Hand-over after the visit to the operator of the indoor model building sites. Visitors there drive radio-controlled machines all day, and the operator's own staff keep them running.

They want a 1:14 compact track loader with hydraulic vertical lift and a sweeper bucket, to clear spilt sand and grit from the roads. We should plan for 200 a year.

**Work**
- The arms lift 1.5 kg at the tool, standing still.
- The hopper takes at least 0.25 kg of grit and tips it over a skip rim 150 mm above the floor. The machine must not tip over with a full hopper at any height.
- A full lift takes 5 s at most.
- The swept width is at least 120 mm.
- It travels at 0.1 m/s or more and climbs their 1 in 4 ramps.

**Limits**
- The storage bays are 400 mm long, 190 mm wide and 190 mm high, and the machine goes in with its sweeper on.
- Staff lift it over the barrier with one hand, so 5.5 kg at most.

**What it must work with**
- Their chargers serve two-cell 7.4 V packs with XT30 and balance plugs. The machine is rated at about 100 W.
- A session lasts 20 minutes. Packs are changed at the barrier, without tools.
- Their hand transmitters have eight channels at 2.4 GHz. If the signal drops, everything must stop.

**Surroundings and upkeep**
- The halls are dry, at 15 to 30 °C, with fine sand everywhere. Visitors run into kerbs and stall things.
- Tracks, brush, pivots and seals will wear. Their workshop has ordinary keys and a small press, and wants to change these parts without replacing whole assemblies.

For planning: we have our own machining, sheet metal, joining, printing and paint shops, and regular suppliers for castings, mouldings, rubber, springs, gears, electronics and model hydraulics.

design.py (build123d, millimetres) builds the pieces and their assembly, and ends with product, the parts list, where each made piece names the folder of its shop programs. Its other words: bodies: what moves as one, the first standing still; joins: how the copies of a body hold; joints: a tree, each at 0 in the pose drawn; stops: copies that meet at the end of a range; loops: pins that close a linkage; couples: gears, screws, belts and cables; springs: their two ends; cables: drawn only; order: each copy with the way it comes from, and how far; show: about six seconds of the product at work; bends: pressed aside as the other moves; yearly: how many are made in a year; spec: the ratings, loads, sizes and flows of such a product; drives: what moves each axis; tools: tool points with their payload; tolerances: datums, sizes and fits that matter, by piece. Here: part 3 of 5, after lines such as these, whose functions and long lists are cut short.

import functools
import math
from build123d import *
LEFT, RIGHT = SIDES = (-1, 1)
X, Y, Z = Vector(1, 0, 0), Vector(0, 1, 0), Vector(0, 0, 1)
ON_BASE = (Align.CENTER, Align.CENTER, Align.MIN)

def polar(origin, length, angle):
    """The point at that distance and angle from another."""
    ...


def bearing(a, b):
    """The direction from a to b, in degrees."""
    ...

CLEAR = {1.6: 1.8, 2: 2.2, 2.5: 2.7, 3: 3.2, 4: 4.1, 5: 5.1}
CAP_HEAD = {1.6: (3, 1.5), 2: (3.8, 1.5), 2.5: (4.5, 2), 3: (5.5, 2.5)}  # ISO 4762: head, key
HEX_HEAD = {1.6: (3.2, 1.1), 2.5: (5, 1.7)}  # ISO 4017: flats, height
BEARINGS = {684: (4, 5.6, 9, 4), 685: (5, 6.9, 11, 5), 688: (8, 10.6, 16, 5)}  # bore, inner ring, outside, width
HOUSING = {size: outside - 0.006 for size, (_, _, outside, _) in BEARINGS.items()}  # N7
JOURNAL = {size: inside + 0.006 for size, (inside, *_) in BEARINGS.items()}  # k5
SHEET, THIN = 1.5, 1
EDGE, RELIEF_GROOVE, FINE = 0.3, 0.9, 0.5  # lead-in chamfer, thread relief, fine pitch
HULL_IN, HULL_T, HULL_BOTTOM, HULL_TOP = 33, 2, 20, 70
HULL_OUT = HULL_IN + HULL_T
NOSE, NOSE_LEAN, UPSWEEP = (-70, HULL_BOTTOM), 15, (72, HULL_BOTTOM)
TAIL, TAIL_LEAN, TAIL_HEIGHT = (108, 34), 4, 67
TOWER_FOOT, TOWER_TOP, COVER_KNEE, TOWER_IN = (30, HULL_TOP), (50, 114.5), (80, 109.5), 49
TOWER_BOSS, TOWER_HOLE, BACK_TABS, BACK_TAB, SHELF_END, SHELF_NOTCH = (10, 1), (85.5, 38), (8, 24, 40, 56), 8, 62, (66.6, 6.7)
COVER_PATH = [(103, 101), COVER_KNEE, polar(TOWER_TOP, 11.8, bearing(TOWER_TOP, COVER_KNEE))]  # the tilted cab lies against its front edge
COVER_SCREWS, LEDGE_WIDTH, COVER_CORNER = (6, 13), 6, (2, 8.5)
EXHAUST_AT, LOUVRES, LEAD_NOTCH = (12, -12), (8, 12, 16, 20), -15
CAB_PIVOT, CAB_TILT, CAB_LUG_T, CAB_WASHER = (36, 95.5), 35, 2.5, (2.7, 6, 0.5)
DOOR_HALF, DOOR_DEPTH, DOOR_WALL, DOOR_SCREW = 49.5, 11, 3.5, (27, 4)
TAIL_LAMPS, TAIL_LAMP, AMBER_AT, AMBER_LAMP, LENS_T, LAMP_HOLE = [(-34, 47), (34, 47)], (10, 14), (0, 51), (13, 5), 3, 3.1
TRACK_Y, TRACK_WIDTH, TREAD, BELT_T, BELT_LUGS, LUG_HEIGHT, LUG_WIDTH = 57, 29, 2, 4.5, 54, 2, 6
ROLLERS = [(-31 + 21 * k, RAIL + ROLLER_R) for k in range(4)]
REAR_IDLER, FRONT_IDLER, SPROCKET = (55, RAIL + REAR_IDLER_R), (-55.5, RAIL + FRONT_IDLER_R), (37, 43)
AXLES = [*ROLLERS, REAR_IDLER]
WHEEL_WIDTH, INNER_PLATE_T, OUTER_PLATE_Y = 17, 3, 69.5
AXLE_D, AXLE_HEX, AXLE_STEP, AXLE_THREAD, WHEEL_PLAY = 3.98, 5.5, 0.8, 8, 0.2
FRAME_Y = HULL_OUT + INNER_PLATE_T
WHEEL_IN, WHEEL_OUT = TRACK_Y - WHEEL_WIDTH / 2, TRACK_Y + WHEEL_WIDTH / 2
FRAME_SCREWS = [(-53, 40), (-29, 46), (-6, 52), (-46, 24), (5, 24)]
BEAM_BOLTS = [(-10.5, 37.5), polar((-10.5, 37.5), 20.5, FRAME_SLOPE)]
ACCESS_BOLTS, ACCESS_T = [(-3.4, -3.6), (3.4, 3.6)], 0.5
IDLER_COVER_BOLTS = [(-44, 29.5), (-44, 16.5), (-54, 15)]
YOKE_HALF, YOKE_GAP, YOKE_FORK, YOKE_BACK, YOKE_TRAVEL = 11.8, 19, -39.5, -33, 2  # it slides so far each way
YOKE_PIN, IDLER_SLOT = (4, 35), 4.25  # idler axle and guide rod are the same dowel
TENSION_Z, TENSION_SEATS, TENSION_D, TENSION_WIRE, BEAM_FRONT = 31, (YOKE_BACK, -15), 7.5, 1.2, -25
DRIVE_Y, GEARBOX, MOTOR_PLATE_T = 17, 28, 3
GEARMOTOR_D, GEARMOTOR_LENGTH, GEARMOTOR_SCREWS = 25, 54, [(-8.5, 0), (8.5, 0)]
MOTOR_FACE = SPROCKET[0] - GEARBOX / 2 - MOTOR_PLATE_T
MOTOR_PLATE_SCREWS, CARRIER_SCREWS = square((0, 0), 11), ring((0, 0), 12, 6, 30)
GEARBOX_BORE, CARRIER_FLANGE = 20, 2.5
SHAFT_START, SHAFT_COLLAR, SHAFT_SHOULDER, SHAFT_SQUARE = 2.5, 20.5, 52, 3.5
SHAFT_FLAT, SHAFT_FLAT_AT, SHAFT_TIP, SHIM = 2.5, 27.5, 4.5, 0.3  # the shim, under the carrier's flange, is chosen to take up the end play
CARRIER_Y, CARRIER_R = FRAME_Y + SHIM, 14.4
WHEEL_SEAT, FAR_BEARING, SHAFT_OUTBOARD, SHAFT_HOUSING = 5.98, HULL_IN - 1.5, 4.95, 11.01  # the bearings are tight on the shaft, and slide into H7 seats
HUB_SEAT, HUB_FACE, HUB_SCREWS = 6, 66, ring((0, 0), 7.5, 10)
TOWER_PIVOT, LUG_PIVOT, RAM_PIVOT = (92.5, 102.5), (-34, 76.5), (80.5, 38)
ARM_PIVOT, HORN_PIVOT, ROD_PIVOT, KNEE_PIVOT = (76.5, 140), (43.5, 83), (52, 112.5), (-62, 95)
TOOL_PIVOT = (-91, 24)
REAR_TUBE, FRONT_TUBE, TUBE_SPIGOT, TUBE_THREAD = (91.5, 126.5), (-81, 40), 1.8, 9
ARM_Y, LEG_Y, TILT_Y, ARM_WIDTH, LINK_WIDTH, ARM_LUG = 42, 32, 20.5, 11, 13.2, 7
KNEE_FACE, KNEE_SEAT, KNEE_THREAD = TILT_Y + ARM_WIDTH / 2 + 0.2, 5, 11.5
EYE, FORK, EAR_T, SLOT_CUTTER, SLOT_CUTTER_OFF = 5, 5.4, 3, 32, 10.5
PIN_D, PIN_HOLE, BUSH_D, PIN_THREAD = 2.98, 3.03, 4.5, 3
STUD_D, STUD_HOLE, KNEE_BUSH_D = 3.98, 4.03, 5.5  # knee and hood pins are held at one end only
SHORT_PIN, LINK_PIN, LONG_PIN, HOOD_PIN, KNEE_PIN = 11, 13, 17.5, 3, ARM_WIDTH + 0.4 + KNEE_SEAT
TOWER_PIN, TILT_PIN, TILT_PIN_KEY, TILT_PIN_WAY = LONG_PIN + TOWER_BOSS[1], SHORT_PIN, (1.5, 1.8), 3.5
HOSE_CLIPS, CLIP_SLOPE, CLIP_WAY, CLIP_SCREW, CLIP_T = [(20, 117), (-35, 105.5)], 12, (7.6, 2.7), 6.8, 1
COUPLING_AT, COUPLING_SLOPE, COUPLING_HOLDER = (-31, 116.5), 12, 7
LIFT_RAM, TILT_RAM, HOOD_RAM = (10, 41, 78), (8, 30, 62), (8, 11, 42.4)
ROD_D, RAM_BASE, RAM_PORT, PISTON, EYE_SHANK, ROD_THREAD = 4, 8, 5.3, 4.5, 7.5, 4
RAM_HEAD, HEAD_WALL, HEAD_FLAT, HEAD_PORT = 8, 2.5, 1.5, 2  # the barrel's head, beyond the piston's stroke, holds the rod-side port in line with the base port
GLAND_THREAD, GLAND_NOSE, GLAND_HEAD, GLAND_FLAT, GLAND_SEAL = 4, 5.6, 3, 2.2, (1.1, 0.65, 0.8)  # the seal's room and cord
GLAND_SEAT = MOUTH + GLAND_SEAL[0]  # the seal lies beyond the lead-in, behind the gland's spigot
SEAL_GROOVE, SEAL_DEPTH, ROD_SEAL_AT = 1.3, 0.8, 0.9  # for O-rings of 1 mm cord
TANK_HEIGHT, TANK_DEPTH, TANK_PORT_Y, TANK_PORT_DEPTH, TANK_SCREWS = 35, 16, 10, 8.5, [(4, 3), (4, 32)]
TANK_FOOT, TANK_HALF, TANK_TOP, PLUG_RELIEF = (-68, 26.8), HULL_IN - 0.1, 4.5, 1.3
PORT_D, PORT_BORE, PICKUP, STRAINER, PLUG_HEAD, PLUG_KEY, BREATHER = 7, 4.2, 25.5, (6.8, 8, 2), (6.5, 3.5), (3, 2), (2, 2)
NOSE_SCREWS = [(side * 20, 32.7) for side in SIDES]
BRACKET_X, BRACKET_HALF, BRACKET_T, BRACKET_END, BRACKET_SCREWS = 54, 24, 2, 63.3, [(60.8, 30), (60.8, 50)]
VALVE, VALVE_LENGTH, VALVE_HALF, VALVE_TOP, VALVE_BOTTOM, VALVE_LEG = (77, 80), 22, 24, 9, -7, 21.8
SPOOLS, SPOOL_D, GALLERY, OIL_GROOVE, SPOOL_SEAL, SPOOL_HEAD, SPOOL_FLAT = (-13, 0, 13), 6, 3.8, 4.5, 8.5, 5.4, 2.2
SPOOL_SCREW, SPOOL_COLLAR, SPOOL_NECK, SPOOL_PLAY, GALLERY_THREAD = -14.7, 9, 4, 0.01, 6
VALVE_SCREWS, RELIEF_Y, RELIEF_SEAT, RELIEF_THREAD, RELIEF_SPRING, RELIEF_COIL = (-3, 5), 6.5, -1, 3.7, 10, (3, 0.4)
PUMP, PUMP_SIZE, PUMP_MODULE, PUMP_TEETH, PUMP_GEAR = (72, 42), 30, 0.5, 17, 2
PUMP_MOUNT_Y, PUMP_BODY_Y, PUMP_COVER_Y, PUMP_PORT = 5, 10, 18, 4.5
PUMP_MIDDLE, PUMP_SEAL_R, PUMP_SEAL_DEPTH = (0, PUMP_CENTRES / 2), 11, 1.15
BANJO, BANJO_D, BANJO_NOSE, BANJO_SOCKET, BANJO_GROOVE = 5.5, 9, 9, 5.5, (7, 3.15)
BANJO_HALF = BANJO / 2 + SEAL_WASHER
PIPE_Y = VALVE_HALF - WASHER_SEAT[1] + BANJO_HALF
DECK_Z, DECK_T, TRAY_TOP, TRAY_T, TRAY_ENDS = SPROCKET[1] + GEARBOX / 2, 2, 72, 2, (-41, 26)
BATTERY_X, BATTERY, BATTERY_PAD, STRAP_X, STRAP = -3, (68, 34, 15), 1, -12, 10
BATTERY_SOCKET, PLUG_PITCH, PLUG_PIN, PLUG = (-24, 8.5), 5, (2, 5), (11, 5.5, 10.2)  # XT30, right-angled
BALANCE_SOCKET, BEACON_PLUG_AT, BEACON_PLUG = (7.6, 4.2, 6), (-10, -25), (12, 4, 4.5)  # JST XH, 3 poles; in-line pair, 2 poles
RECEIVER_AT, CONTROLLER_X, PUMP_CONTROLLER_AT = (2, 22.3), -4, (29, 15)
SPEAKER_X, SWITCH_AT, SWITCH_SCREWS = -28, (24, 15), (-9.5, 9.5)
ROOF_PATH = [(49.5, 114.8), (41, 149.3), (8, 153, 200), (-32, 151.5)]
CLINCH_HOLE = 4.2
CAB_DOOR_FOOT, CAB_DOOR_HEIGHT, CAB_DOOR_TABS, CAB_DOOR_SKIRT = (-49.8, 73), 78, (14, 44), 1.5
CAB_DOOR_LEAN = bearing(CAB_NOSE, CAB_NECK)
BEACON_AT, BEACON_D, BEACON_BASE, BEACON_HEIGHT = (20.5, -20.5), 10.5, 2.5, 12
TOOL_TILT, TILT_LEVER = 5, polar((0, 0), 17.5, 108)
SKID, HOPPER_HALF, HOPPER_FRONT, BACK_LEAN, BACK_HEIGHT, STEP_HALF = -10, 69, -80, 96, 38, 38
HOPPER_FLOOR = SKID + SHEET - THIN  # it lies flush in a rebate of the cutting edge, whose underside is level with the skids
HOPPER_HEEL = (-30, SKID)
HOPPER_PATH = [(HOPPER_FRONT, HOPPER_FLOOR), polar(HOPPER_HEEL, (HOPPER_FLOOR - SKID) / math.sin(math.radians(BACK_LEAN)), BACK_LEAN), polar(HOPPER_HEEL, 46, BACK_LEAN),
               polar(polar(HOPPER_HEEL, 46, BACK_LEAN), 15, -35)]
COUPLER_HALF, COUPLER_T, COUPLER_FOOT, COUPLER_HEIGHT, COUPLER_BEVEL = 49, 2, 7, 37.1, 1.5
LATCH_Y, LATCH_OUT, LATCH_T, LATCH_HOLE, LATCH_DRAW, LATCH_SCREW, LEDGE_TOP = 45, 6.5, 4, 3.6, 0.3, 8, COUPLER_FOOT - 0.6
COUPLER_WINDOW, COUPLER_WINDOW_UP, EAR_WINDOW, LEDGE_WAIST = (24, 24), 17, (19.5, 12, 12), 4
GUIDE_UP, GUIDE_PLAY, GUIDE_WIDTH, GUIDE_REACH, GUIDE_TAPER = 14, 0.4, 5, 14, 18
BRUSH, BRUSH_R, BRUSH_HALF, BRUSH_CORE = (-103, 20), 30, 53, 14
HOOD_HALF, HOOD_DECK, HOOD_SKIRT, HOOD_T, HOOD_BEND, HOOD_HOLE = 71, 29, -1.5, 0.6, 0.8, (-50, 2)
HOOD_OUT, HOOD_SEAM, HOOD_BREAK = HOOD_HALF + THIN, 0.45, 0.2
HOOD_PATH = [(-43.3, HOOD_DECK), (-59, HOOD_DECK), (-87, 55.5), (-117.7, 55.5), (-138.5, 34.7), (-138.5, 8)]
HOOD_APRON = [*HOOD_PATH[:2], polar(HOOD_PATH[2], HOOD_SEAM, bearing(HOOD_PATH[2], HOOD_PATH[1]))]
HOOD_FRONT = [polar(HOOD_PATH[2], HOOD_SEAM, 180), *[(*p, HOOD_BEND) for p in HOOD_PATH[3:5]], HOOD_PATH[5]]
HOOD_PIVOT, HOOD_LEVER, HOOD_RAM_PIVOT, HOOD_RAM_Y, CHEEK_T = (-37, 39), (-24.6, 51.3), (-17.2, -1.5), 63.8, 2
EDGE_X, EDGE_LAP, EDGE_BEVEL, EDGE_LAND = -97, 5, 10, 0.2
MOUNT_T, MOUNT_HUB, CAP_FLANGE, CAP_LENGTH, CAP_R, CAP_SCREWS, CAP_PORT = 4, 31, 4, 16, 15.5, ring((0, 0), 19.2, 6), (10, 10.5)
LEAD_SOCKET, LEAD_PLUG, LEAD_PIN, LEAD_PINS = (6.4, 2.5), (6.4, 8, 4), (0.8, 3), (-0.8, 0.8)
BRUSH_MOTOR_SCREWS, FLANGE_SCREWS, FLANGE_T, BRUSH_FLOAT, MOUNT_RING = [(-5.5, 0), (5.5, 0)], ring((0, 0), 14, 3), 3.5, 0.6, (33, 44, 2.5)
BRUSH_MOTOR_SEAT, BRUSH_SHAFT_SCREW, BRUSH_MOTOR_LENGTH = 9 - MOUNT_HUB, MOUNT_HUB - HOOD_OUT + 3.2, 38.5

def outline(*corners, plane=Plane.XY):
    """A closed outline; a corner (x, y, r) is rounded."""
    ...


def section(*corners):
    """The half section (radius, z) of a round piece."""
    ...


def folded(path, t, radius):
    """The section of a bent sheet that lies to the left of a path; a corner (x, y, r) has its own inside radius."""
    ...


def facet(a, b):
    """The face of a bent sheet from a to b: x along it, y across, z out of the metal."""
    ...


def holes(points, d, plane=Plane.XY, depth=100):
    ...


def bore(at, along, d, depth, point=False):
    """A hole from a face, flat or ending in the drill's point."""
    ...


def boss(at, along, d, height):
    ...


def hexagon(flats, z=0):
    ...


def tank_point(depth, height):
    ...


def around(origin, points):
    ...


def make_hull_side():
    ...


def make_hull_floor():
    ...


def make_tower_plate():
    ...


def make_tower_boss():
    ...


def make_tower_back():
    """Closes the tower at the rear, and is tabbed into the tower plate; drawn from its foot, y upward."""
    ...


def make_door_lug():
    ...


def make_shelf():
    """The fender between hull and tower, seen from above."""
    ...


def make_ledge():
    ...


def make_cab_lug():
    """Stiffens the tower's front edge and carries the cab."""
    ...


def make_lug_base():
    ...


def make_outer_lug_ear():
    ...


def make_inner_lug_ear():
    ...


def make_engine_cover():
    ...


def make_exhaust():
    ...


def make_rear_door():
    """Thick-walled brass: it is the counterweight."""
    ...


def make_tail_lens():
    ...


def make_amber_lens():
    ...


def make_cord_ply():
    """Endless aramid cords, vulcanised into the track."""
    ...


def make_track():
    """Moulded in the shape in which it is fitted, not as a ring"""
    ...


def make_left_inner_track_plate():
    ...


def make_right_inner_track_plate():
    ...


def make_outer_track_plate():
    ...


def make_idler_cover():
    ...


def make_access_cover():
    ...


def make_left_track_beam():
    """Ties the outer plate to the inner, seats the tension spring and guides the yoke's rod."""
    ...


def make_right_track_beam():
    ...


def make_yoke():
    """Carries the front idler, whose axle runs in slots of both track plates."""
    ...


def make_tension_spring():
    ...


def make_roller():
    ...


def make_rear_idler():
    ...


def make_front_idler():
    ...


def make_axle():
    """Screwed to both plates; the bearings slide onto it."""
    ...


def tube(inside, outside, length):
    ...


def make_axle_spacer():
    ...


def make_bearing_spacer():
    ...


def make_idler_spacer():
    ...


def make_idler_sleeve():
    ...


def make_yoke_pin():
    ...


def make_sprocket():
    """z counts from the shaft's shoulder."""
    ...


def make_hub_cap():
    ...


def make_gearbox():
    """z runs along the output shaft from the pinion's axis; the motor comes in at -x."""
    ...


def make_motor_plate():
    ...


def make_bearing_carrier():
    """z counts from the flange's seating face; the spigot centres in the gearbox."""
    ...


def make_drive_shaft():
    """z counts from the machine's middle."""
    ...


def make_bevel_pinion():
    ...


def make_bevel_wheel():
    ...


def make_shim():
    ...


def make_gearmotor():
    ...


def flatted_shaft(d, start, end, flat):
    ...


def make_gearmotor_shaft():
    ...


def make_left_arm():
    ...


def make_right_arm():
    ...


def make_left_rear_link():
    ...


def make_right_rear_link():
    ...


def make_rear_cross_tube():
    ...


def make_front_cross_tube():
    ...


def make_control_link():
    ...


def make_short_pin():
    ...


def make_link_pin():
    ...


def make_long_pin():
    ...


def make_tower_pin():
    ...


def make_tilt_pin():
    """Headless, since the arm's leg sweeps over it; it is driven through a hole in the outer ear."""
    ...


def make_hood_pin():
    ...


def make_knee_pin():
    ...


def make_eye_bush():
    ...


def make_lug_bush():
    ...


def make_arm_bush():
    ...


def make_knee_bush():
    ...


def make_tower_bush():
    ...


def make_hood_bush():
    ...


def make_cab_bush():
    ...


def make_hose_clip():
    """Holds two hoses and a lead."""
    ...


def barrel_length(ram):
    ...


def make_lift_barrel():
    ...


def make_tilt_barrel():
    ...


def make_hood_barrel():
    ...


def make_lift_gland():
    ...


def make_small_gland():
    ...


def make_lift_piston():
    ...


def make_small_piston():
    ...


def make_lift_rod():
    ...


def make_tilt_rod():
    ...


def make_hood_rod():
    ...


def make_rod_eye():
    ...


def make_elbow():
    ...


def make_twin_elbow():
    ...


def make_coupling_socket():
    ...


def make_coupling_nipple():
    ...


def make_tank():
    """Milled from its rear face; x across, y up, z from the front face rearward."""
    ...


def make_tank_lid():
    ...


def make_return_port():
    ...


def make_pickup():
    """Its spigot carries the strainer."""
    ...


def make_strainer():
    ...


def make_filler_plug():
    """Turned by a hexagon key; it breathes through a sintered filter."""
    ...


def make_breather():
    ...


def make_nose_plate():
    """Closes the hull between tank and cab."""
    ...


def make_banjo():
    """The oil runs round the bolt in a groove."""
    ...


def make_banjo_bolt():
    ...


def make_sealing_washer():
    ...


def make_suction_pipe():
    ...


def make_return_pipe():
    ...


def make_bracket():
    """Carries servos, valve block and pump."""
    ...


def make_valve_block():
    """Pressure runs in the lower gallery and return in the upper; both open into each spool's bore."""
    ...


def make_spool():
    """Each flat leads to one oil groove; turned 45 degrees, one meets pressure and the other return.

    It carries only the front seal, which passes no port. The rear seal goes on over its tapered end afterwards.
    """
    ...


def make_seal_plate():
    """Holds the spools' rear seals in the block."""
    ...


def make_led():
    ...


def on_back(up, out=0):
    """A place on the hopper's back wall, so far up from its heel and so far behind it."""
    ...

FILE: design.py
def make_coupler_plate():
    """x across, y up the hopper's back; the bevelled top edge lies in the crook of the hopper's step."""
    with BuildPart() as part:
        extrude(outline((-COUPLER_HALF, 0), (COUPLER_HALF, 0), (COUPLER_HALF, 27, 3), (STEP_HALF, COUPLER_HEIGHT, 3), (-STEP_HALF, COUPLER_HEIGHT, 3), (-COUPLER_HALF, 27, 3)),
                COUPLER_T)
        with BuildSketch(), Locations((0, COUPLER_WINDOW_UP)):
            RectangleRounded(*COUPLER_WINDOW, 4)
        extrude(amount=COUPLER_T, mode=Mode.SUBTRACT)
        extrude(outline((COUPLER_HEIGHT - COUPLER_BEVEL, 0), (COUPLER_HEIGHT, 0), (COUPLER_HEIGHT, COUPLER_BEVEL), plane=Plane.YZ), COUPLER_HALF, both=True, mode=Mode.SUBTRACT)
    return part.part


def coupler_ear(tool_hole, lever_hole):
    with BuildPart() as part:
        extrude(outline(on_back(COUPLER_FOOT + 1.5, COUPLER_T), (6, -5.2, 4.8), (*polar(TILT_LEVER, 6.3, 60), 4), on_back(34, COUPLER_T)), EAR_T)
        holes([on_back(*EAR_WINDOW[:2])], EAR_WINDOW[2])
        for at, d in (((0, 0), tool_hole), (TILT_LEVER, lever_hole)):
            if d:
                holes([at], d)
    return part.part


def make_outer_ear():
    return coupler_ear(PIN_HOLE, TILT_PIN_WAY)


def make_middle_ear():
    return coupler_ear(3, PIN_HOLE)


def make_inner_ear():
    return coupler_ear(None, 3)


def make_latch_lug():
    with BuildPart() as part:
        extrude(outline((COUPLER_T, -4), (LATCH_OUT + 4, -4, 3), (LATCH_OUT + 4, 4, 3), (COUPLER_T, 4)), LATCH_T)
        holes([(LATCH_OUT, 0)], 4)
    return part.part


def make_latch_screw():
    """Its cone, whose apex is the origin, wedges the hopper's ledge down and back against the coupler."""
    with BuildPart() as part:
        revolve(section((0, 0.2), (0.2, 0.2), (2, 2), (2, LATCH_SCREW + 0.2), (0, LATCH_SCREW + 0.2)), Axis.Z)
        extrude(hexagon(2, LATCH_SCREW + 0.2), -2.5, mode=Mode.SUBTRACT)
    return part.part


def make_hopper():
    """Floor, back wall and the slotted step that hooks over the coupler. Nothing stands on the floor to hold the load back."""
    step = facet(*HOPPER_PATH[2:])
    with BuildPart() as part:
        extrude(folded(HOPPER_PATH, THIN, THIN), HOPPER_HALF, both=True)
        for side in SIDES:
            extrude(outline(on_back(BACK_HEIGHT, -5), on_back(BACK_HEIGHT, 1), on_back(30, 1), on_back(30, 20), on_back(60, 20), on_back(60, -5),
                            plane=Plane.XY.offset(side * STEP_HALF)), side * HOPPER_HALF, mode=Mode.SUBTRACT)
        with BuildSketch(step), Locations((9.5, 0)), GridLocations(1, 5, 1, 14):
            SlotOverall(6, 2.2)
        extrude(amount=-THIN, mode=Mode.SUBTRACT)
    return part.part


def make_side_guide():
    """Its taper centres the hopper on the coupler."""
    inner = COUPLER_HALF + GUIDE_PLAY
    with BuildPart() as part:
        extrude(outline((0, inner), (COUPLER_T, inner), (GUIDE_REACH, inner + (GUIDE_REACH - COUPLER_T) * math.tan(math.radians(GUIDE_TAPER))), (GUIDE_REACH, inner + GUIDE_WIDTH),
                        (0, inner + GUIDE_WIDTH)), EAR_T)
    return part.part


def make_hopper_ledge():
    one = [(0, COUPLER_HALF), (LATCH_OUT + 4.5, COUPLER_HALF, 2), (LATCH_OUT + 4.5, LATCH_Y - 5, 2), (LEDGE_WAIST, LATCH_Y - 12, 3)]
    with BuildPart() as part:
        extrude(outline(*one, *[(x, -y, *r) for x, y, *r in one[::-1]]), EAR_T)
        holes([(LATCH_OUT - LATCH_DRAW, side * LATCH_Y) for side in SIDES], LATCH_HOLE)
    return part.part


def make_hopper_side():
    with BuildPart() as part:
        extrude(outline(HOPPER_PATH[0], (*HOPPER_PATH[1], 2 * THIN), on_back(BACK_HEIGHT - 0.3), (-58, HOOD_DECK - THIN - 0.3, 2), (HOPPER_FRONT, 0, 2)), THIN)
    return part.part


def cheek(rear, slope):
    """Skid and hinge bracket on the hopper's side."""
    with BuildPart() as part:
        with BuildSketch():
            add(outline((HOPPER_FRONT - 1, SKID, 1), *rear, polar(HOOD_PIVOT, 4.5, slope), polar(HOOD_PIVOT, 4.5, 178), (-42.8, HOOD_SKIRT - 0.5, 0.5),
                        (HOPPER_FRONT + 1, HOOD_SKIRT - 0.5, 1)))
            with Locations(HOOD_PIVOT):
                Circle(4.5)
        extrude(amount=CHEEK_T)
        holes([HOOD_PIVOT], KNEE_BUSH_D)
    return part.part


def make_left_cheek():
    plain = cheek([(*HOPPER_HEEL, 2), (-10.5, -6, 4), (-20, 28, 3), (-26.5, 30, 4)], 30)
    with BuildPart() as part:
        add(plain)
        holes([HOOD_RAM_PIVOT], PIN_HOLE)
    return part.part


def make_right_cheek():
    return cheek([(*HOPPER_HEEL, 2)], 3)


def make_ram_ear():
    with BuildPart() as part:
        extrude(outline(on_back(2.5), (-11.5, -6, 4), (-14, 4, 4), on_back(26)), EAR_T)
        holes([HOOD_RAM_PIVOT], 3)
    return part.part


def make_cutting_edge():
    """Scrapes the floor just behind the bristles, which sweep the grit up its bevel."""
    heel, rebate = EDGE_X + (SHEET - EDGE_LAND) / math.tan(math.radians(EDGE_BEVEL)), HOPPER_FLOOR - SKID
    with BuildPart() as part:
        extrude(outline((EDGE_X, 0), (HOPPER_FRONT + EDGE_LAP, 0), (HOPPER_FRONT + EDGE_LAP, rebate), (HOPPER_FRONT, rebate), (HOPPER_FRONT, SHEET), (heel, SHEET),
                        (EDGE_X, EDGE_LAND), plane=Plane.XZ), HOPPER_HALF, both=True)
    return part.part


def hood_sheet():
    with BuildPart() as part:
        extrude(folded(HOOD_FRONT, HOOD_T, HOOD_BEND), HOOD_HALF, both=True)
    return part.part


def make_hood():
    """The cut edges at the front lip and at the seam are broken, for the hand."""
    sheet = hood_sheet()
    with BuildPart() as part:
        add(sheet)
        across = part.edges().filter_by(Axis.Z)
        chamfer(across.group_by(Axis.Y)[0] + across.group_by(Axis.X)[-1], HOOD_BREAK)
    return part.part


def make_hood_apron():
    with BuildPart() as part:
        extrude(folded(HOOD_APRON, THIN, THIN), HOOD_HALF, both=True)
    return part.part


def hood_side(screws, size):
    with BuildPart() as part:
        extrude(outline(HOOD_PATH[0], (*HOOD_PATH[1], THIN), *[(*p, HOOD_BEND + HOOD_T) for p in HOOD_PATH[2:5]], HOOD_PATH[5], (-127, HOOD_SKIRT, 2),
                        (HOOD_PATH[0][0], HOOD_SKIRT, 1)), THIN)
        holes([HOOD_HOLE], 2)
        holes([BRUSH], 20.3)
        holes(around(BRUSH, screws), size)
    return part.part


def make_left_hood_side():
    return hood_side(CAP_SCREWS, CLEAR[2.5])


def make_mount_ring():
    """Takes the cap's screws inside the hood."""
    with BuildPart() as part:
        Cylinder(MOUNT_RING[1] / 2, MOUNT_RING[2], align=ON_BASE)
        holes([(0, 0)], MOUNT_RING[0])
        holes(CAP_SCREWS, 2.5)
    return part.part


def make_right_hood_side():
    return hood_side(FLANGE_SCREWS, 1.6)


def hood_lug(hinge_hole, lever_hole):
    lever = [(-31, 34.5, 3), (*polar(HOOD_LEVER, 6.2, 0), 4), (*polar(HOOD_LEVER, 6.2, 90), 4)] if lever_hole else [(-31, 35.5, 3), (-33.5, 45, 4)]
    with BuildPart() as part:
        extrude(outline((-54, HOOD_DECK), HOOD_PATH[0], *lever, (-42, 43, 6)), EAR_T)
        for at, d in ((HOOD_PIVOT, hinge_hole), (HOOD_LEVER, lever_hole)):
            if d:
                holes([at], d)
    return part.part


def make_outer_hood_lever():
    return hood_lug(3, PIN_HOLE)


def make_inner_hood_lever():
    return hood_lug(None, 3)


def make_hood_lug():
    return hood_lug(3, None)


def make_motor_mount():
    """z counts outward from the hood's side; the hub inside holds motor and bearing."""
    seat, hub = HOUSING[688] / 2, -MOUNT_HUB
    with BuildPart() as part:
        revolve(section((seat + EDGE, hub), (10 - EDGE, hub), (10, hub + EDGE), (10, 0), (23, 0), (23, MOUNT_T - 0.4), (22.6, MOUNT_T), (8.25, MOUNT_T), (8.25, BRUSH_MOTOR_SEAT),
                        (2.5, BRUSH_MOTOR_SEAT), (2.5, BRUSH_MOTOR_SEAT - SHEET), (7.5, BRUSH_MOTOR_SEAT - SHEET), (7.5, hub + 5), (seat, hub + 5), (seat, hub + EDGE)), Axis.Z)
        holes(CAP_SCREWS, CLEAR[2.5])
        holes(BRUSH_MOTOR_SCREWS, CLEAR[2])
    return part.part


def make_motor_cap():
    with BuildPart() as part:
        revolve(section((13, 0), (22.5, 0), (22.5, CAP_FLANGE), (CAP_R, CAP_FLANGE), (CAP_R, CAP_LENGTH - 0.5), (CAP_R - 0.5, CAP_LENGTH), (10, CAP_LENGTH), (10, CAP_LENGTH - 0.6),
                        (0, CAP_LENGTH - 0.6), (0, CAP_LENGTH - 1.8), (13, CAP_LENGTH - 1.8)), Axis.Z)
        with Locations(*[(*p, CAP_FLANGE) for p in CAP_SCREWS]):
            CounterBoreHole(CLEAR[2.5] / 2, 2.4, 2)
        bore((*polar((0, 0), CAP_R, CAP_PORT[0]), CAP_PORT[1]), polar((0, 0), -1, CAP_PORT[0]), 5, 5)
    return part.part


def make_lead_socket():
    """The brush lead is unplugged here when the sweeper is taken off."""
    with BuildPart() as part:
        boss((0, 0, 0), Z, *LEAD_SOCKET)
        boss((0, 0, 0), -Z, 5, 3)
        for x in LEAD_PINS:
            bore((x, 0, LEAD_SOCKET[1]), -Z, LEAD_PIN[0], LEAD_PIN[1] + 0.5)
    return part.part


def make_lead_plug():
    d, body, boot = LEAD_PLUG
    with BuildPart() as part:
        revolve(section((0, 0), (d / 2, 0), (d / 2, body), (1.6, body + boot), (0, body + boot)), Axis.Z)
        for x in LEAD_PINS:
            boss((x, 0, 0), -Z, *LEAD_PIN)
    return part.part


def make_bearing_flange():
    """The far bearing floats in it."""
    seat, floor = BEARINGS[688][2] / 2 + 0.01, 1 + BRUSH_FLOAT
    with BuildPart() as part:
        revolve(section((seat + EDGE, -4), (10 - EDGE, -4), (10, EDGE - 4), (10, 0), (17, 0), (17, FLANGE_T - 0.5), (16.5, FLANGE_T), (0, FLANGE_T), (0, floor + 0.6),
                        (7, floor + 0.6), (7, floor), (seat, floor), (seat, EDGE - 4)), Axis.Z)
        holes(FLANGE_SCREWS, CLEAR[1.6])
    return part.part


def make_brush_motor():
    with BuildPart() as part:
        revolve(section((1.55, 1), (2.4, 1), (2.4, 0), (8, 0), (8, -12), (7.7, -12), (7.7, -BRUSH_MOTOR_LENGTH), (0, -BRUSH_MOTOR_LENGTH), (0, -5), (1.55, -5)), Axis.Z)
        for p in BRUSH_MOTOR_SCREWS:
            bore((*p, 0), -Z, 2, 3.5)
    return part.part


def make_brush_motor_shaft():
    return flatted_shaft(3, -4.95, 13.5, 3)


def make_brush_shaft():
    """z runs from the motor's end to the far bearing, from the hood's middle."""
    near, far, r, slip = MOUNT_HUB - HOOD_OUT, HOOD_OUT - 4, JOURNAL[688] / 2, BEARINGS[688][0] / 2 - 0.015
    with BuildPart() as part:
        revolve(section((0, near - 5), (slip - EDGE, near - 5), (slip, near - 5 + EDGE), (slip, near), (5, near), (5, far), (r, far), (r, far + 5 - EDGE), (r - EDGE, far + 5),
                        (0, far + 5)), Axis.Z)
        bore((0, 0, near - 5), Z, 3.02, 11.5, point=True)
        holes([(0, BRUSH_SHAFT_SCREW)], 3, Plane.YZ)
    return part.part


def make_brush():
    """Twelve rows of tufts on a core whose hollow end reaches over the motor's hub."""
    pocket = BRUSH_HALF + MOUNT_HUB - HOOD_OUT + 1
    with BuildPart() as part:
        boss((0, 0, -BRUSH_HALF), Z, BRUSH_CORE, 2 * BRUSH_HALF)
        boss((0, 0, -BRUSH_HALF), Z, 25, pocket + 7)
        tips = [c for k in range(8) for z in [(2 * k - 7) * (BRUSH_HALF + 14) / 8] for c in ((14, z * 0.8 - 2.5), (BRUSH_R - 0.05, z - 7.8), (BRUSH_R - 0.05, z + 7.8), (14, z * 0.8 + 2.5))]
        for angle in range(0, 360, 30):
            extrude(outline((6, -BRUSH_HALF + 1), *tips, (6, BRUSH_HALF - 1), plane=Plane.XZ.rotated((0, 0, angle + 15))), 0.7, both=True)
        holes([(0, 0)], 10.1)
        bore((0, 0, -BRUSH_HALF), Z, 21.5, pocket)
        bore((0, 0, BRUSH_SHAFT_SCREW), X, 3.1, 13)  # the set screw drives it
    return part.part


# ---------------------------------------------------------------- standard parts

@functools.cache
def cap_screw(d, length):
    with BuildPart() as part:
        Cylinder(CAP_HEAD[d][0] / 2, d, align=ON_BASE)
        boss((0, 0, 0), -Z, d, length)
        extrude(hexagon(CAP_HEAD[d][1], d), -0.55 * d, mode=Mode.SUBTRACT)
    return part.part


@functools.cache
def hex_bolt(d, length):
    with BuildPart() as part:
        extrude(hexagon(HEX_HEAD[d][0]), HEX_HEAD[d][1])
        boss((0, 0, 0), -Z, d, length)
    return part.part


@functools.cache
def countersunk_screw(d, length):
    with BuildPart() as part:
        revolve(section((0, 0), (1.12 * d, 0), (d / 2, -0.62 * d), (d / 2, -length), (0, -length)), Axis.Z)
        extrude(hexagon(2), -1.3, mode=Mode.SUBTRACT)
    return part.part


@functools.cache
def set_screw(d, length):
    with BuildPart() as part:
        revolve(section((0, 0), (d / 2, 0), (d / 2, 0.12 * d - length), (0.38 * d, -length), (0, -length)), Axis.Z)
        extrude(hexagon({2: 0.9, 3: 1.5, 4: 2}[d]), -min(0.6 * d, 1.5), mode=Mode.SUBTRACT)
    return part.part


def lock_nut():
    with BuildPart() as part:
        extrude(hexagon(5.5), 2.4)
        boss((0, 0, 2.4), Z, 5, 1.6)
        Hole(1.5)
    return part.part


def clinch_nut():
    with BuildPart() as part:
        boss((0, 0, 0), Z, 6.3, 1.5)
        boss((0, 0, 0), -Z, CLINCH_HOLE, 0.9)
        holes([(0, 0)], 2.5)
    return part.part


def dowel(d, length):
    with BuildPart() as part:
        Cylinder(d / 2, length, align=ON_BASE)
        chamfer(part.edges().filter_by(GeomType.CIRCLE), EDGE)
    return part.part


@functools.cache
def o_ring(inside, cord=1):
    with BuildPart() as part:
        Torus((inside + cord) / 2, cord / 2)
    return part.part


@functools.cache
def inner_ring(size):
    return tube(*BEARINGS[size][:2], BEARINGS[size][3])


@functools.cache
def outer_ring(size):
    return tube(BEARINGS[size][1] + 0.1, *BEARINGS[size][2:])


# ---------------------------------------------------------------- places

UPRIGHT = Rot(90, 0, 0)
TOOL = Pos(TOOL_PIVOT[0], 0, TOOL_PIVOT[1]) * Rot(0, -TOOL_TILT, 0)


def point(at, y=0):
    return Vector(at[0], y, at[1])


def heading(angle):
    return point(polar((0, 0), 1, angle))


def facing(at, z, x=None):
    return Plane(at, x_dir=x, z_dir=z).location


def stand(side, y, t=0):
    """For a piece drawn in the side view: its inner face, or its middle, lies y from the machine's middle."""
    return Pos(0, y + t if side == RIGHT else -y, 0) * UPRIGHT


def outward(side, at, y):
    return facing(point(at, side * y), side * Y, X)


def both(y, t=0, frame=Pos()):
    return [frame * stand(side, y, t) for side in SIDES]


def pairs(points, y, frame=Pos()):
    """Left copies first, then right ones, each pointing outward."""
    return [frame * outward(side, at, y) for side in SIDES for at in points]


def inward(at, y, frame=Pos()):
    return [frame * facing(point(at, side * y), -side * Y, X) for side in SIDES]


def leaning(foot, lean):
    """For a piece drawn across the machine: x across, y up at that angle, z rearward."""
    return facing(point(foot), heading(lean - 90), Y)


def within(frames, *places):
    return [frame * place for frame in frames for place in places]


def shifts(points, z=0):
    return [Pos(*p, z) for p in points]


def copies(piece, places):
    return [place * piece for place in places]


def along(a, b, y):
    """A cylinder's frame, from its base pin toward its eye."""
    return facing(point(a, y), point(b) - point(a), heading(bearing(a, b) - 90))


def in_tool(at):
    p = (TOOL * Pos(point(at))).position
    return p.X, p.Z


TAIL_FRAME = leaning(TAIL, 90 + TAIL_LEAN)
TANK_FRAME = leaning(TANK_FOOT, 90 - NOSE_LEAN)
CAB_DOOR_FRAME = leaning(CAB_DOOR_FOOT, CAB_DOOR_LEAN)
COVER_REAR, COVER_FRONT, ROOF_WALL, ROOF_FRONT = (UPRIGHT * facet(*ends).location for ends in (COVER_PATH[:2], COVER_PATH[1:], ROOF_PATH[:2], ROOF_PATH[2:]))
UPSWEEP_TOP = UPRIGHT * facet(UPSWEEP, TAIL).location * Pos(Z=-HULL_T) * Rot(180, 0, 0)
SWITCH_FRAME = UPSWEEP_TOP * Pos(SWITCH_AT[0], -SWITCH_AT[1])

TRACK_CONTROLLER, SOUND_CONTROLLER = (Pos(CONTROLLER_X, side * DRIVE_Y, HULL_BOTTOM + HULL_T) for side in (RIGHT, LEFT))
PUMP_CONTROLLER, RECEIVER = UPSWEEP_TOP * Pos(PUMP_CONTROLLER_AT), Pos(*RECEIVER_AT, TRAY_TOP)
BEACON_JOINT = Pos(*BEACON_PLUG_AT, TRAY_TOP)
BEACON_FRAME = ROOF_FRONT * Pos(BEACON_AT[0], -BEACON_AT[1])
LAMPS = [*within([TAIL_FRAME], *[place * Rot(Z=90) for place in shifts([*TAIL_LAMPS, AMBER_AT], DOOR_DEPTH - 5.5)]), BEACON_FRAME * Pos(Z=BEACON_BASE + 1.5)]
EXHAUST_FRAME = COVER_REAR * Pos(EXHAUST_AT[0], -EXHAUST_AT[1])
BACK_FRAME = TOOL * Pos(point(HOPPER_HEEL)) * Rot(0, 90 - BACK_LEAN, 0)
VALVE_FRAME, PUMP_FRAME = Pos(point(VALVE)), outward(RIGHT, PUMP, 0)
MOTORS = [facing((MOTOR_FACE, side * DRIVE_Y, SPROCKET[1]), X, side * Y) for side in SIDES]
SHAFTS = pairs([SPROCKET], 0)
SERVOS = [facing((BRACKET_X, y, VALVE[1]), X, Y) for y in SPOOLS]
SPOOL_FRAMES = [facing(point(VALVE, y), X, Y) for y in SPOOLS]
RELIEF = VALVE_FRAME * Pos(0, RELIEF_Y)
RELIEF_BALL = RELIEF_SEAT + 1.3
TANK_PORTS = [TANK_FRAME * facing((side * TANK_PORT_Y, TANK_HEIGHT, TANK_PORT_DEPTH), Y, side * X) for side in SIDES]
FILLER = TANK_FRAME * facing((0, TANK_HEIGHT, TANK_PORT_DEPTH), Y, Z)
BANJOS = [*within(TANK_PORTS, Pos(Z=1 + BANJO_HALF)), facing((VALVE[0], -PIPE_Y, VALVE[1] + GALLERY), -Y, -X),
          facing((PUMP[0] - PUMP_PORT, PIPE_Y, PUMP[1] + PUMP_MIDDLE[1]), Y, Z)]
BATTERY_FRAME = Pos(BATTERY_X, 0, TRAY_TOP + BATTERY_PAD)
BATTERY_PLUG = BATTERY_FRAME * Pos(BATTERY_SOCKET[0], -BATTERY[1] / 2, BATTERY_SOCKET[1])
CLIPS = [facing(point(at, side * (ARM_Y - ARM_WIDTH / 2)), -side * Y, side * heading(CLIP_SLOPE)) for side in SIDES for at in HOSE_CLIPS]
MOUNT_FRAME, FLANGE_FRAME = pairs([BRUSH], HOOD_OUT, TOOL)
BRUSH_FRAME = TOOL * outward(RIGHT, BRUSH, 0)
BRUSH_MOTOR = MOUNT_FRAME * facing((0, 0, BRUSH_MOTOR_SEAT), -Z, X)
CAP_SOCKET = MOUNT_FRAME * facing((*polar((0, 0), CAP_R, CAP_PORT[0]), MOUNT_T + CAP_PORT[1]), polar((0, 0), 1, CAP_PORT[0]), Z)
COUPLING_WAY = heading(COUPLING_SLOPE)
SOCKETS, NIPPLES = ([facing(point(COUPLING_AT, side * ARM_Y) + way * COUPLING_WAY * COUPLING_HOLDER / 2, way * COUPLING_WAY) for side in SIDES] for way in SIDES)
WHEEL_BEARINGS = [place for y in (WHEEL_IN, WHEEL_OUT - BEARINGS[684][3]) for place in pairs([*AXLES, FRONT_IDLER], y)]
SHAFT_BEARINGS = within(SHAFTS, Pos(Z=SHAFT_START), Pos(Z=FAR_BEARING))
BRUSH_BEARINGS = [MOUNT_FRAME * Pos(Z=-MOUNT_HUB), FLANGE_FRAME * Pos(Z=-4)]

# The five cylinders: name, sizes, base pin, eye pin, y, and the bodies that they push apart
RAMS = [*[(f"{word} lift", LIFT_RAM, RAM_PIVOT, ROD_PIVOT, side * ARM_Y, "frame", "arms") for side, word in zip(SIDES, ("left", "right"))],
        *[(f"{word} tilt", TILT_RAM, KNEE_PIVOT, in_tool(TILT_LEVER), side * TILT_Y, "arms", "coupler") for side, word in zip(SIDES, ("left", "right"))],
        ("hood", HOOD_RAM, in_tool(HOOD_RAM_PIVOT), in_tool(HOOD_LEVER), -HOOD_RAM_Y, "coupler", "hood")]
BARRELS = [along(a, b, y) for _, _, a, b, y, *_ in RAMS]
EXTENDED = [math.dist(a, b) - ram[2] for _, ram, a, b, *_ in RAMS]
GLANDS = [frame * Pos(Z=barrel_length(ram)) for frame, (_, ram, *_) in zip(BARRELS, RAMS)]
PISTONS = [frame * Pos(Z=RAM_BASE + out) for frame, out in zip(BARRELS, EXTENDED)]
EYES = [frame * Pos(Z=math.dist(a, b)) * UPRIGHT for frame, (_, _, a, b, *_) in zip(BARRELS, RAMS)]
BASE_PORTS = [frame * facing((ram[0] / 2 + 1, 0, RAM_PORT), X, way) for frame, (_, ram, *_), way in zip(BARRELS, RAMS, (Z, Z, -Z, -Z, Y))]
HEAD_PORTS = [frame * facing((ram[0] / 2 + HEAD_WALL, 0, HEAD_PORT - RAM_HEAD), X, way) for frame, (_, ram, *_), way in zip(GLANDS, RAMS, (-Z, -Z, -Z, -Z, Y))]
UPPER_PORTS = [VALVE_FRAME * Pos(OIL_GROOVE, y, VALVE_TOP) for y in SPOOLS]  # lift, tool, tilt
LOWER_PORTS = [VALVE_FRAME * facing((-OIL_GROOVE, y, VALVE_BOTTOM), -Z, X) for y in SPOOLS]
PRESSURE_PORTS = [facing((PUMP[0] + PUMP_PORT, VALVE_HALF, PUMP[1] + PUMP_MIDDLE[1]), Y, Z), VALVE_FRAME * facing((0, VALVE_HALF, -GALLERY), Y, -Z)]

if __name__ == "__main__":
    assembly = Compound(children=[
        UPRIGHT * make_hull_floor(),  # Hull floor-1
        *copies(make_hull_side(), both(HULL_IN, HULL_T)),  # Hull side
        *copies(make_tower_plate(), both(TOWER_IN, SHEET)),  # Tower plate
        *copies(make_tower_boss(), pairs([TOWER_PIVOT], TOWER_IN + SHEET)),  # Tower boss
        *copies(make_tower_back(), [TAIL_FRAME * Rot(0, 180, 0), TAIL_FRAME * Pos(Z=-SHEET)]),  # Tower back
        *copies(make_door_lug(), both(DOOR_HALF - DOOR_WALL - 0.2 - EAR_T, EAR_T, Pos(point(TAIL)) * Rot(0, -TAIL_LEAN, 0) * Pos(Z=DOOR_SCREW[0]))),  # Door lug
        *copies(make_shelf(), [Pos(Z=HULL_TOP) * Rot(180, 0, 0), Pos(Z=HULL_TOP - SHEET)]),  # Shelf
        *copies(make_ledge(), [COVER_FRONT * Pos(0, -side * (HULL_IN - LEDGE_WIDTH / 2), -SHEET - HULL_T) for side in SIDES]),  # Ledge
        *copies(make_cab_lug(), both(HULL_IN - CAB_LUG_T, CAB_LUG_T)),  # Cab lug
        *copies(make_lug_base(), [Pos(Z=HULL_TOP) * Rot(180, 0, 0), Pos(Z=HULL_TOP - HULL_T)]),  # Lug base
        *copies(make_inner_lug_ear(), both(ARM_Y - FORK / 2 - EAR_T, EAR_T)),  # Inner lug ear
        *copies(make_outer_lug_ear(), both(ARM_Y + FORK / 2, EAR_T)),  # Outer lug ear
        UPRIGHT * make_engine_cover(),  # Engine cover-1
        *copies(cap_screw(2, 4), [COVER_FRONT * Pos(x, side * (HULL_IN - LEDGE_WIDTH / 2)) for side in SIDES for x in COVER_SCREWS]),  # Cover screw
        EXHAUST_FRAME * make_exhaust(),  # Exhaust-1
        EXHAUST_FRAME * facing((0, 0, -SHEET), -Z) * cap_screw(3, 5),  # Exhaust screw-1
        TAIL_FRAME * make_rear_door(),  # Rear door-1
        *copies(cap_screw(2.5, 6), [TAIL_FRAME * facing((side * DOOR_HALF, *DOOR_SCREW), side * X) for side in SIDES]),  # Door screw
        *copies(make_tail_lens(), within([TAIL_FRAME], *shifts(TAIL_LAMPS, DOOR_DEPTH))),  # Tail lens
        TAIL_FRAME * Pos(*AMBER_AT, DOOR_DEPTH) * make_amber_lens(),  # Amber lens-1
        *copies(make_led(), LAMPS),  # Lamp

        *copies(make_track(), both(TRACK_Y)),  # Track
        *copies(make_cord_ply(), both(TRACK_Y)),  # Cord ply
        stand(LEFT, HULL_OUT) * make_left_inner_track_plate(),  # Left inner track plate-1
        stand(RIGHT, HULL_OUT) * make_right_inner_track_plate(),  # Right inner track plate-1
        *copies(cap_screw(2, 5), pairs(FRAME_SCREWS, FRAME_Y)),  # Frame screw
        stand(LEFT, FRAME_Y) * make_left_track_beam(),  # Left track beam-1
        stand(RIGHT, FRAME_Y) * make_right_track_beam(),  # Right track beam-1
        *copies(cap_screw(3, 30), pairs(BEAM_BOLTS, HULL_OUT + 30)),  # Beam bolt
        *copies(make_outer_track_plate(), both(OUTER_PLATE_Y, SHEET)),  # Outer track plate
        *copies(make_idler_cover(), both(OUTER_PLATE_Y + SHEET, THIN)),  # Idler cover
        *copies(hex_bolt(1.6, 3), pairs(IDLER_COVER_BOLTS, OUTER_PLATE_Y + SHEET + THIN)),  # Yoke bolt
        *copies(make_access_cover(), within(both(OUTER_PLATE_Y + SHEET, ACCESS_T), *shifts(BEAM_BOLTS))),  # Access cover
        *copies(hex_bolt(1.6, 5), pairs([p for at in BEAM_BOLTS for p in around(at, ACCESS_BOLTS)], OUTER_PLATE_Y + SHEET + ACCESS_T)),  # Access bolt
        *copies(make_yoke(), both(TRACK_Y)),  # Yoke
        *copies(make_tension_spring(), [facing((TENSION_SEATS[0], side * TRACK_Y, TENSION_Z), X) for side in SIDES]),  # Tension spring
        *copies(make_axle(), pairs(AXLES, FRAME_Y)),  # Axle
        *copies(countersunk_screw(3, 10), within(pairs(AXLES, HULL_OUT), Rot(180, 0, 0))),  # Axle screw
        *copies(make_axle_spacer(), pairs(AXLES, WHEEL_OUT)),  # Axle spacer
        *copies(hex_bolt(2.5, 6), pairs(AXLES, OUTER_PLATE_Y + SHEET)),  # Axle bolt
        *copies(make_yoke_pin(), pairs([FRONT_IDLER], OUTER_PLATE_Y + SHEET - WHEEL_PLAY - YOKE_PIN[1])),  # Idler axle
        *copies(make_yoke_pin(), [facing((YOKE_FORK, side * TRACK_Y, TENSION_Z), X) for side in SIDES]),  # Guide rod
        *copies(make_idler_sleeve(), pairs([FRONT_IDLER], FRAME_Y + WHEEL_PLAY)),  # Idler sleeve
        *copies(make_idler_spacer(), within(pairs([FRONT_IDLER], TRACK_Y), Pos(Z=-YOKE_GAP / 2), Pos(Z=WHEEL_WIDTH / 2))),  # Idler spacer
        *copies(make_bearing_spacer(), pairs([*AXLES, FRONT_IDLER], WHEEL_IN + BEARINGS[684][3])),  # Bearing spacer
        *copies(make_roller(), pairs(ROLLERS, TRACK_Y)),  # Roller
        *copies(make_rear_idler(), pairs([REAR_IDLER], TRACK_Y)),  # Rear idler
        *copies(make_front_idler(), pairs([FRONT_IDLER], TRACK_Y)),  # Front idler
        *copies(inner_ring(684), WHEEL_BEARINGS),  # Wheel bearing inner
        *copies(outer_ring(684), WHEEL_BEARINGS),  # Wheel bearing outer
        *copies(make_sprocket(), pairs([SPROCKET], SHAFT_SHOULDER)),  # Sprocket
        *copies(lock_nut(), pairs([SPROCKET], SHAFT_SHOULDER + HUB_SEAT)),  # Sprocket nut
        *copies(make_hub_cap(), pairs([SPROCKET], HUB_FACE)),  # Hub cap
        *copies(cap_screw(1.6, 4), within(SHAFTS, *shifts(HUB_SCREWS, HUB_FACE + THIN))),  # Hub screw

        *copies(make_gearbox(), pairs([SPROCKET], DRIVE_Y)),  # Gearbox
        *copies(make_motor_plate(), MOTORS),  # Motor plate
        *copies(cap_screw(2, 6), within(MOTORS, *[facing((*p, 0), -Z) for p in MOTOR_PLATE_SCREWS])),  # Motor plate screw
        *copies(make_gearmotor(), MOTORS),  # Gearmotor
        *copies(make_gearmotor_shaft(), MOTORS),  # Gearmotor shaft
        *copies(countersunk_screw(3, 6), within(MOTORS, *shifts(GEARMOTOR_SCREWS, MOTOR_PLATE_T))),  # Gearmotor screw
        *copies(make_bevel_pinion(), within(MOTORS, facing((0, 0, SPROCKET[0] - MOTOR_FACE), -Z, X))),  # Bevel pinion
        *copies(make_bevel_wheel(), pairs([SPROCKET], DRIVE_Y)),  # Bevel wheel
        *copies(set_screw(3, 4), within(SHAFTS, facing((SHAFT_FLAT + 4, 0, SHAFT_FLAT_AT), X))),  # Bevel set screw
        *copies(make_shim(), pairs([SPROCKET], FRAME_Y)),  # Shim
        *copies(make_drive_shaft(), SHAFTS),  # Drive shaft
        *copies(inner_ring(685), SHAFT_BEARINGS),  # Shaft bearing inner
        *copies(outer_ring(685), SHAFT_BEARINGS),  # Shaft bearing outer
        *copies(make_bearing_carrier(), pairs([SPROCKET], CARRIER_Y)),  # Bearing carrier
        *copies(cap_screw(2, 12), within(SHAFTS, *shifts(CARRIER_SCREWS, CARRIER_Y + CARRIER_FLANGE))),  # Carrier screw

        UPRIGHT * make_left_arm(),  # Left arm-1
        UPRIGHT * make_right_arm(),  # Right arm-1
        outward(RIGHT, FRONT_TUBE, 0) * make_front_cross_tube(),  # Front cross tube-1
        stand(LEFT, ARM_Y) * make_left_rear_link(),  # Left rear link-1
        stand(RIGHT, ARM_Y) * make_right_rear_link(),  # Right rear link-1
        outward(RIGHT, REAR_TUBE, 0) * make_rear_cross_tube(),  # Rear cross tube-1
        *copies(cap_screw(3, 16), [*pairs([REAR_TUBE], ARM_Y + LINK_WIDTH / 2 - 3.2), *pairs([FRONT_TUBE], LEG_Y + ARM_WIDTH / 2)]),  # Tube screw
        *copies(make_control_link(), within(both(ARM_Y - EYE / 2, EYE), Pos(LUG_PIVOT) * Rot(Z=bearing(LUG_PIVOT, HORN_PIVOT)))),  # Control link
        *copies(make_short_pin(), [*pairs([LUG_PIVOT], ARM_Y + FORK / 2 + EAR_T), *pairs([HORN_PIVOT], ARM_Y + ARM_WIDTH / 2), *pairs([ROD_PIVOT], ARM_Y + ARM_WIDTH / 2),
                                   TOOL * outward(LEFT, HOOD_LEVER, HOOD_RAM_Y + FORK / 2 + EAR_T)]),  # Short pin
        *copies(make_tilt_pin(), pairs([TILT_LEVER], TILT_Y - FORK / 2 - EAR_T + TILT_PIN, TOOL)),  # Tilt pin
        *copies(make_tower_pin(), pairs([TOWER_PIVOT], TOWER_IN + SHEET + TOWER_BOSS[1])),  # Tower pin
        *copies(make_link_pin(), pairs([ARM_PIVOT], ARM_Y + LINK_WIDTH / 2)),  # Link pin
        *copies(make_long_pin(), [*pairs([RAM_PIVOT], TOWER_IN + SHEET), TOOL * outward(LEFT, HOOD_RAM_PIVOT, HOOD_OUT),
                                  *pairs([TOOL_PIVOT], LEG_Y + ARM_WIDTH / 2 + 0.3 + EAR_T)]),  # Long pin
        *copies(make_knee_pin(), inward(KNEE_PIVOT, KNEE_FACE + KNEE_SEAT - KNEE_PIN)),  # Knee pin
        *copies(make_hood_pin(), pairs([HOOD_PIVOT], HOOD_RAM_Y + FORK / 2 + EAR_T + HOOD_PIN, TOOL)),  # Hood pin
        *copies(make_eye_bush(), [*EYES, *pairs([LUG_PIVOT, HORN_PIVOT], ARM_Y)]),  # Eye bush
        *copies(make_lug_bush(), pairs([ARM_PIVOT], ARM_Y)),  # Lug bush
        *copies(make_tower_bush(), [*pairs([RAM_PIVOT], ARM_Y), *pairs([TOWER_PIVOT], ARM_Y)]),  # Tower bush
        *copies(make_arm_bush(), [BARRELS[4] * UPRIGHT, *pairs([TOOL_PIVOT], LEG_Y)]),  # Arm bush
        *copies(make_knee_bush(), within(BARRELS[2:4], UPRIGHT)),  # Knee bush
        *copies(make_hood_bush(), pairs([HOOD_PIVOT], HOOD_OUT - CHEEK_T / 2, TOOL)),  # Hood bush
        *copies(make_cab_bush(), pairs([CAB_PIVOT], HULL_IN - CAB_LUG_T / 2)),  # Cab bush
        *copies(make_hose_clip(), CLIPS),  # Hose clip
        *copies(cap_screw(1.6, 4), within(CLIPS, Pos(0, -CLIP_SCREW, CLIP_T))),  # Clip screw
        *copies(make_coupling_socket(), SOCKETS),  # Coupling socket
        *copies(make_coupling_nipple(), NIPPLES),  # Coupling nipple

        *copies(make_lift_barrel(), BARRELS[:2]),  # Lift barrel
        *copies(make_tilt_barrel(), BARRELS[2:4]),  # Tilt barrel
        *copies(make_hood_barrel(), BARRELS[4:]),  # Hood barrel
        *copies(make_lift_gland(), GLANDS[:2]),  # Lift gland
        *copies(make_small_gland(), GLANDS[2:4]),  # Tilt gland
        *copies(make_small_gland(), GLANDS[4:]),  # Hood gland
        *copies(make_lift_piston(), PISTONS[:2]),  # Lift piston
        *copies(make_small_piston(), PISTONS[2:]),  # Small piston
        *copies(make_lift_rod(), PISTONS[:2]),  # Lift rod
        *copies(make_tilt_rod(), PISTONS[2:4]),  # Tilt rod
        *copies(make_hood_rod(), PISTONS[4:]),  # Hood rod
        *copies(make_rod_eye(), EYES),  # Rod eye
        *copies(o_ring(8), within(PISTONS[:2], Pos(Z=PISTON / 2))),  # Lift piston seal
        *copies(o_ring(6.2), within(PISTONS[2:], Pos(Z=PISTON / 2))),  # Small piston seal
        *copies(o_ring(4), within(GLANDS, Pos(Z=ROD_SEAL_AT))),  # Rod seal
        *copies(o_ring(LIFT_RAM[0] + 0.2, GLAND_SEAL[2]), within(GLANDS[:2], Pos(Z=GLAND_SEAL[0] / 2 - GLAND_SEAT))),  # Lift gland seal
        *copies(o_ring(TILT_RAM[0] + 0.2, GLAND_SEAL[2]), within(GLANDS[2:], Pos(Z=GLAND_SEAL[0] / 2 - GLAND_SEAT))),  # Small gland seal
        *copies(make_elbow(), [*BASE_PORTS, *HEAD_PORTS, UPPER_PORTS[1], LOWER_PORTS[1], *PRESSURE_PORTS]),  # Elbow
        *copies(make_twin_elbow(), [*UPPER_PORTS[::2], *LOWER_PORTS[::2]]),  # Twin elbow

        TANK_FRAME * make_tank(),  # Tank-1
        TANK_FRAME * Pos(Z=TANK_DEPTH) * make_tank_lid(),  # Tank lid-1
        TANK_PORTS[0] * make_return_port(),  # Return port-1
        TANK_PORTS[1] * make_pickup(),  # Pickup-1
        TANK_PORTS[1] * Pos(Z=STRAINER[2] - PICKUP) * make_strainer(),  # Strainer-1
        FILLER * make_filler_plug(),  # Filler plug-1
        FILLER * Pos(Z=-TANK_TOP) * make_breather(),  # Breather-1
        UPRIGHT * make_nose_plate(),  # Nose plate-1
        *copies(cap_screw(2, 4), [TANK_FRAME * facing((*at, -THIN), -Z) for at in NOSE_SCREWS]),  # Nose screw
        *copies(cap_screw(2, 5), pairs([tank_point(*p) for p in TANK_SCREWS], HULL_OUT)),  # Tank screw
        *copies(make_banjo(), BANJOS),  # Banjo
        *copies(make_banjo_bolt(), within(BANJOS, Pos(Z=BANJO_HALF))),  # Banjo bolt
        *copies(make_sealing_washer(), within(BANJOS, Pos(Z=-BANJO_HALF), Pos(Z=BANJO / 2))),  # Sealing washer
        Pos() * make_return_pipe(),  # Return pipe-1
        Pos() * make_suction_pipe(),  # Suction pipe-1
        Pos() * make_bracket(),  # Bracket-1
        *copies(cap_screw(2, 4), pairs(BRACKET_SCREWS, HULL_OUT)),  # Bracket screw
        VALVE_FRAME * make_valve_block(),  # Valve block-1
        *copies(cap_screw(2, 5), [facing((BRACKET_X, side * VALVE_LEG, VALVE[1] + z), -X) for side in SIDES for z in VALVE_SCREWS]),  # Valve screw
        *copies(set_screw(3, 4), [VALVE_FRAME * outward(side, (0, side * GALLERY), VALVE_HALF) for side in SIDES]),  # Gallery plug
        *copies(make_spool(), SPOOL_FRAMES),  # Spool
        *copies(set_screw(2, 3), within(SPOOL_FRAMES, facing((0, 5.4, SPOOL_SCREW), Y))),  # Spool screw
        *copies(o_ring(4.2), within(SPOOL_FRAMES, Pos(Z=-SPOOL_SEAL))),  # Spool seal
        *copies(o_ring(6), within(SPOOL_FRAMES, Pos(Z=(VALVE_LENGTH - SEAL_GROOVE) / 2))),  # Rear spool seal
        SPOOL_FRAMES[1] * Pos(Z=VALVE_LENGTH / 2) * make_seal_plate(),  # Seal plate-1
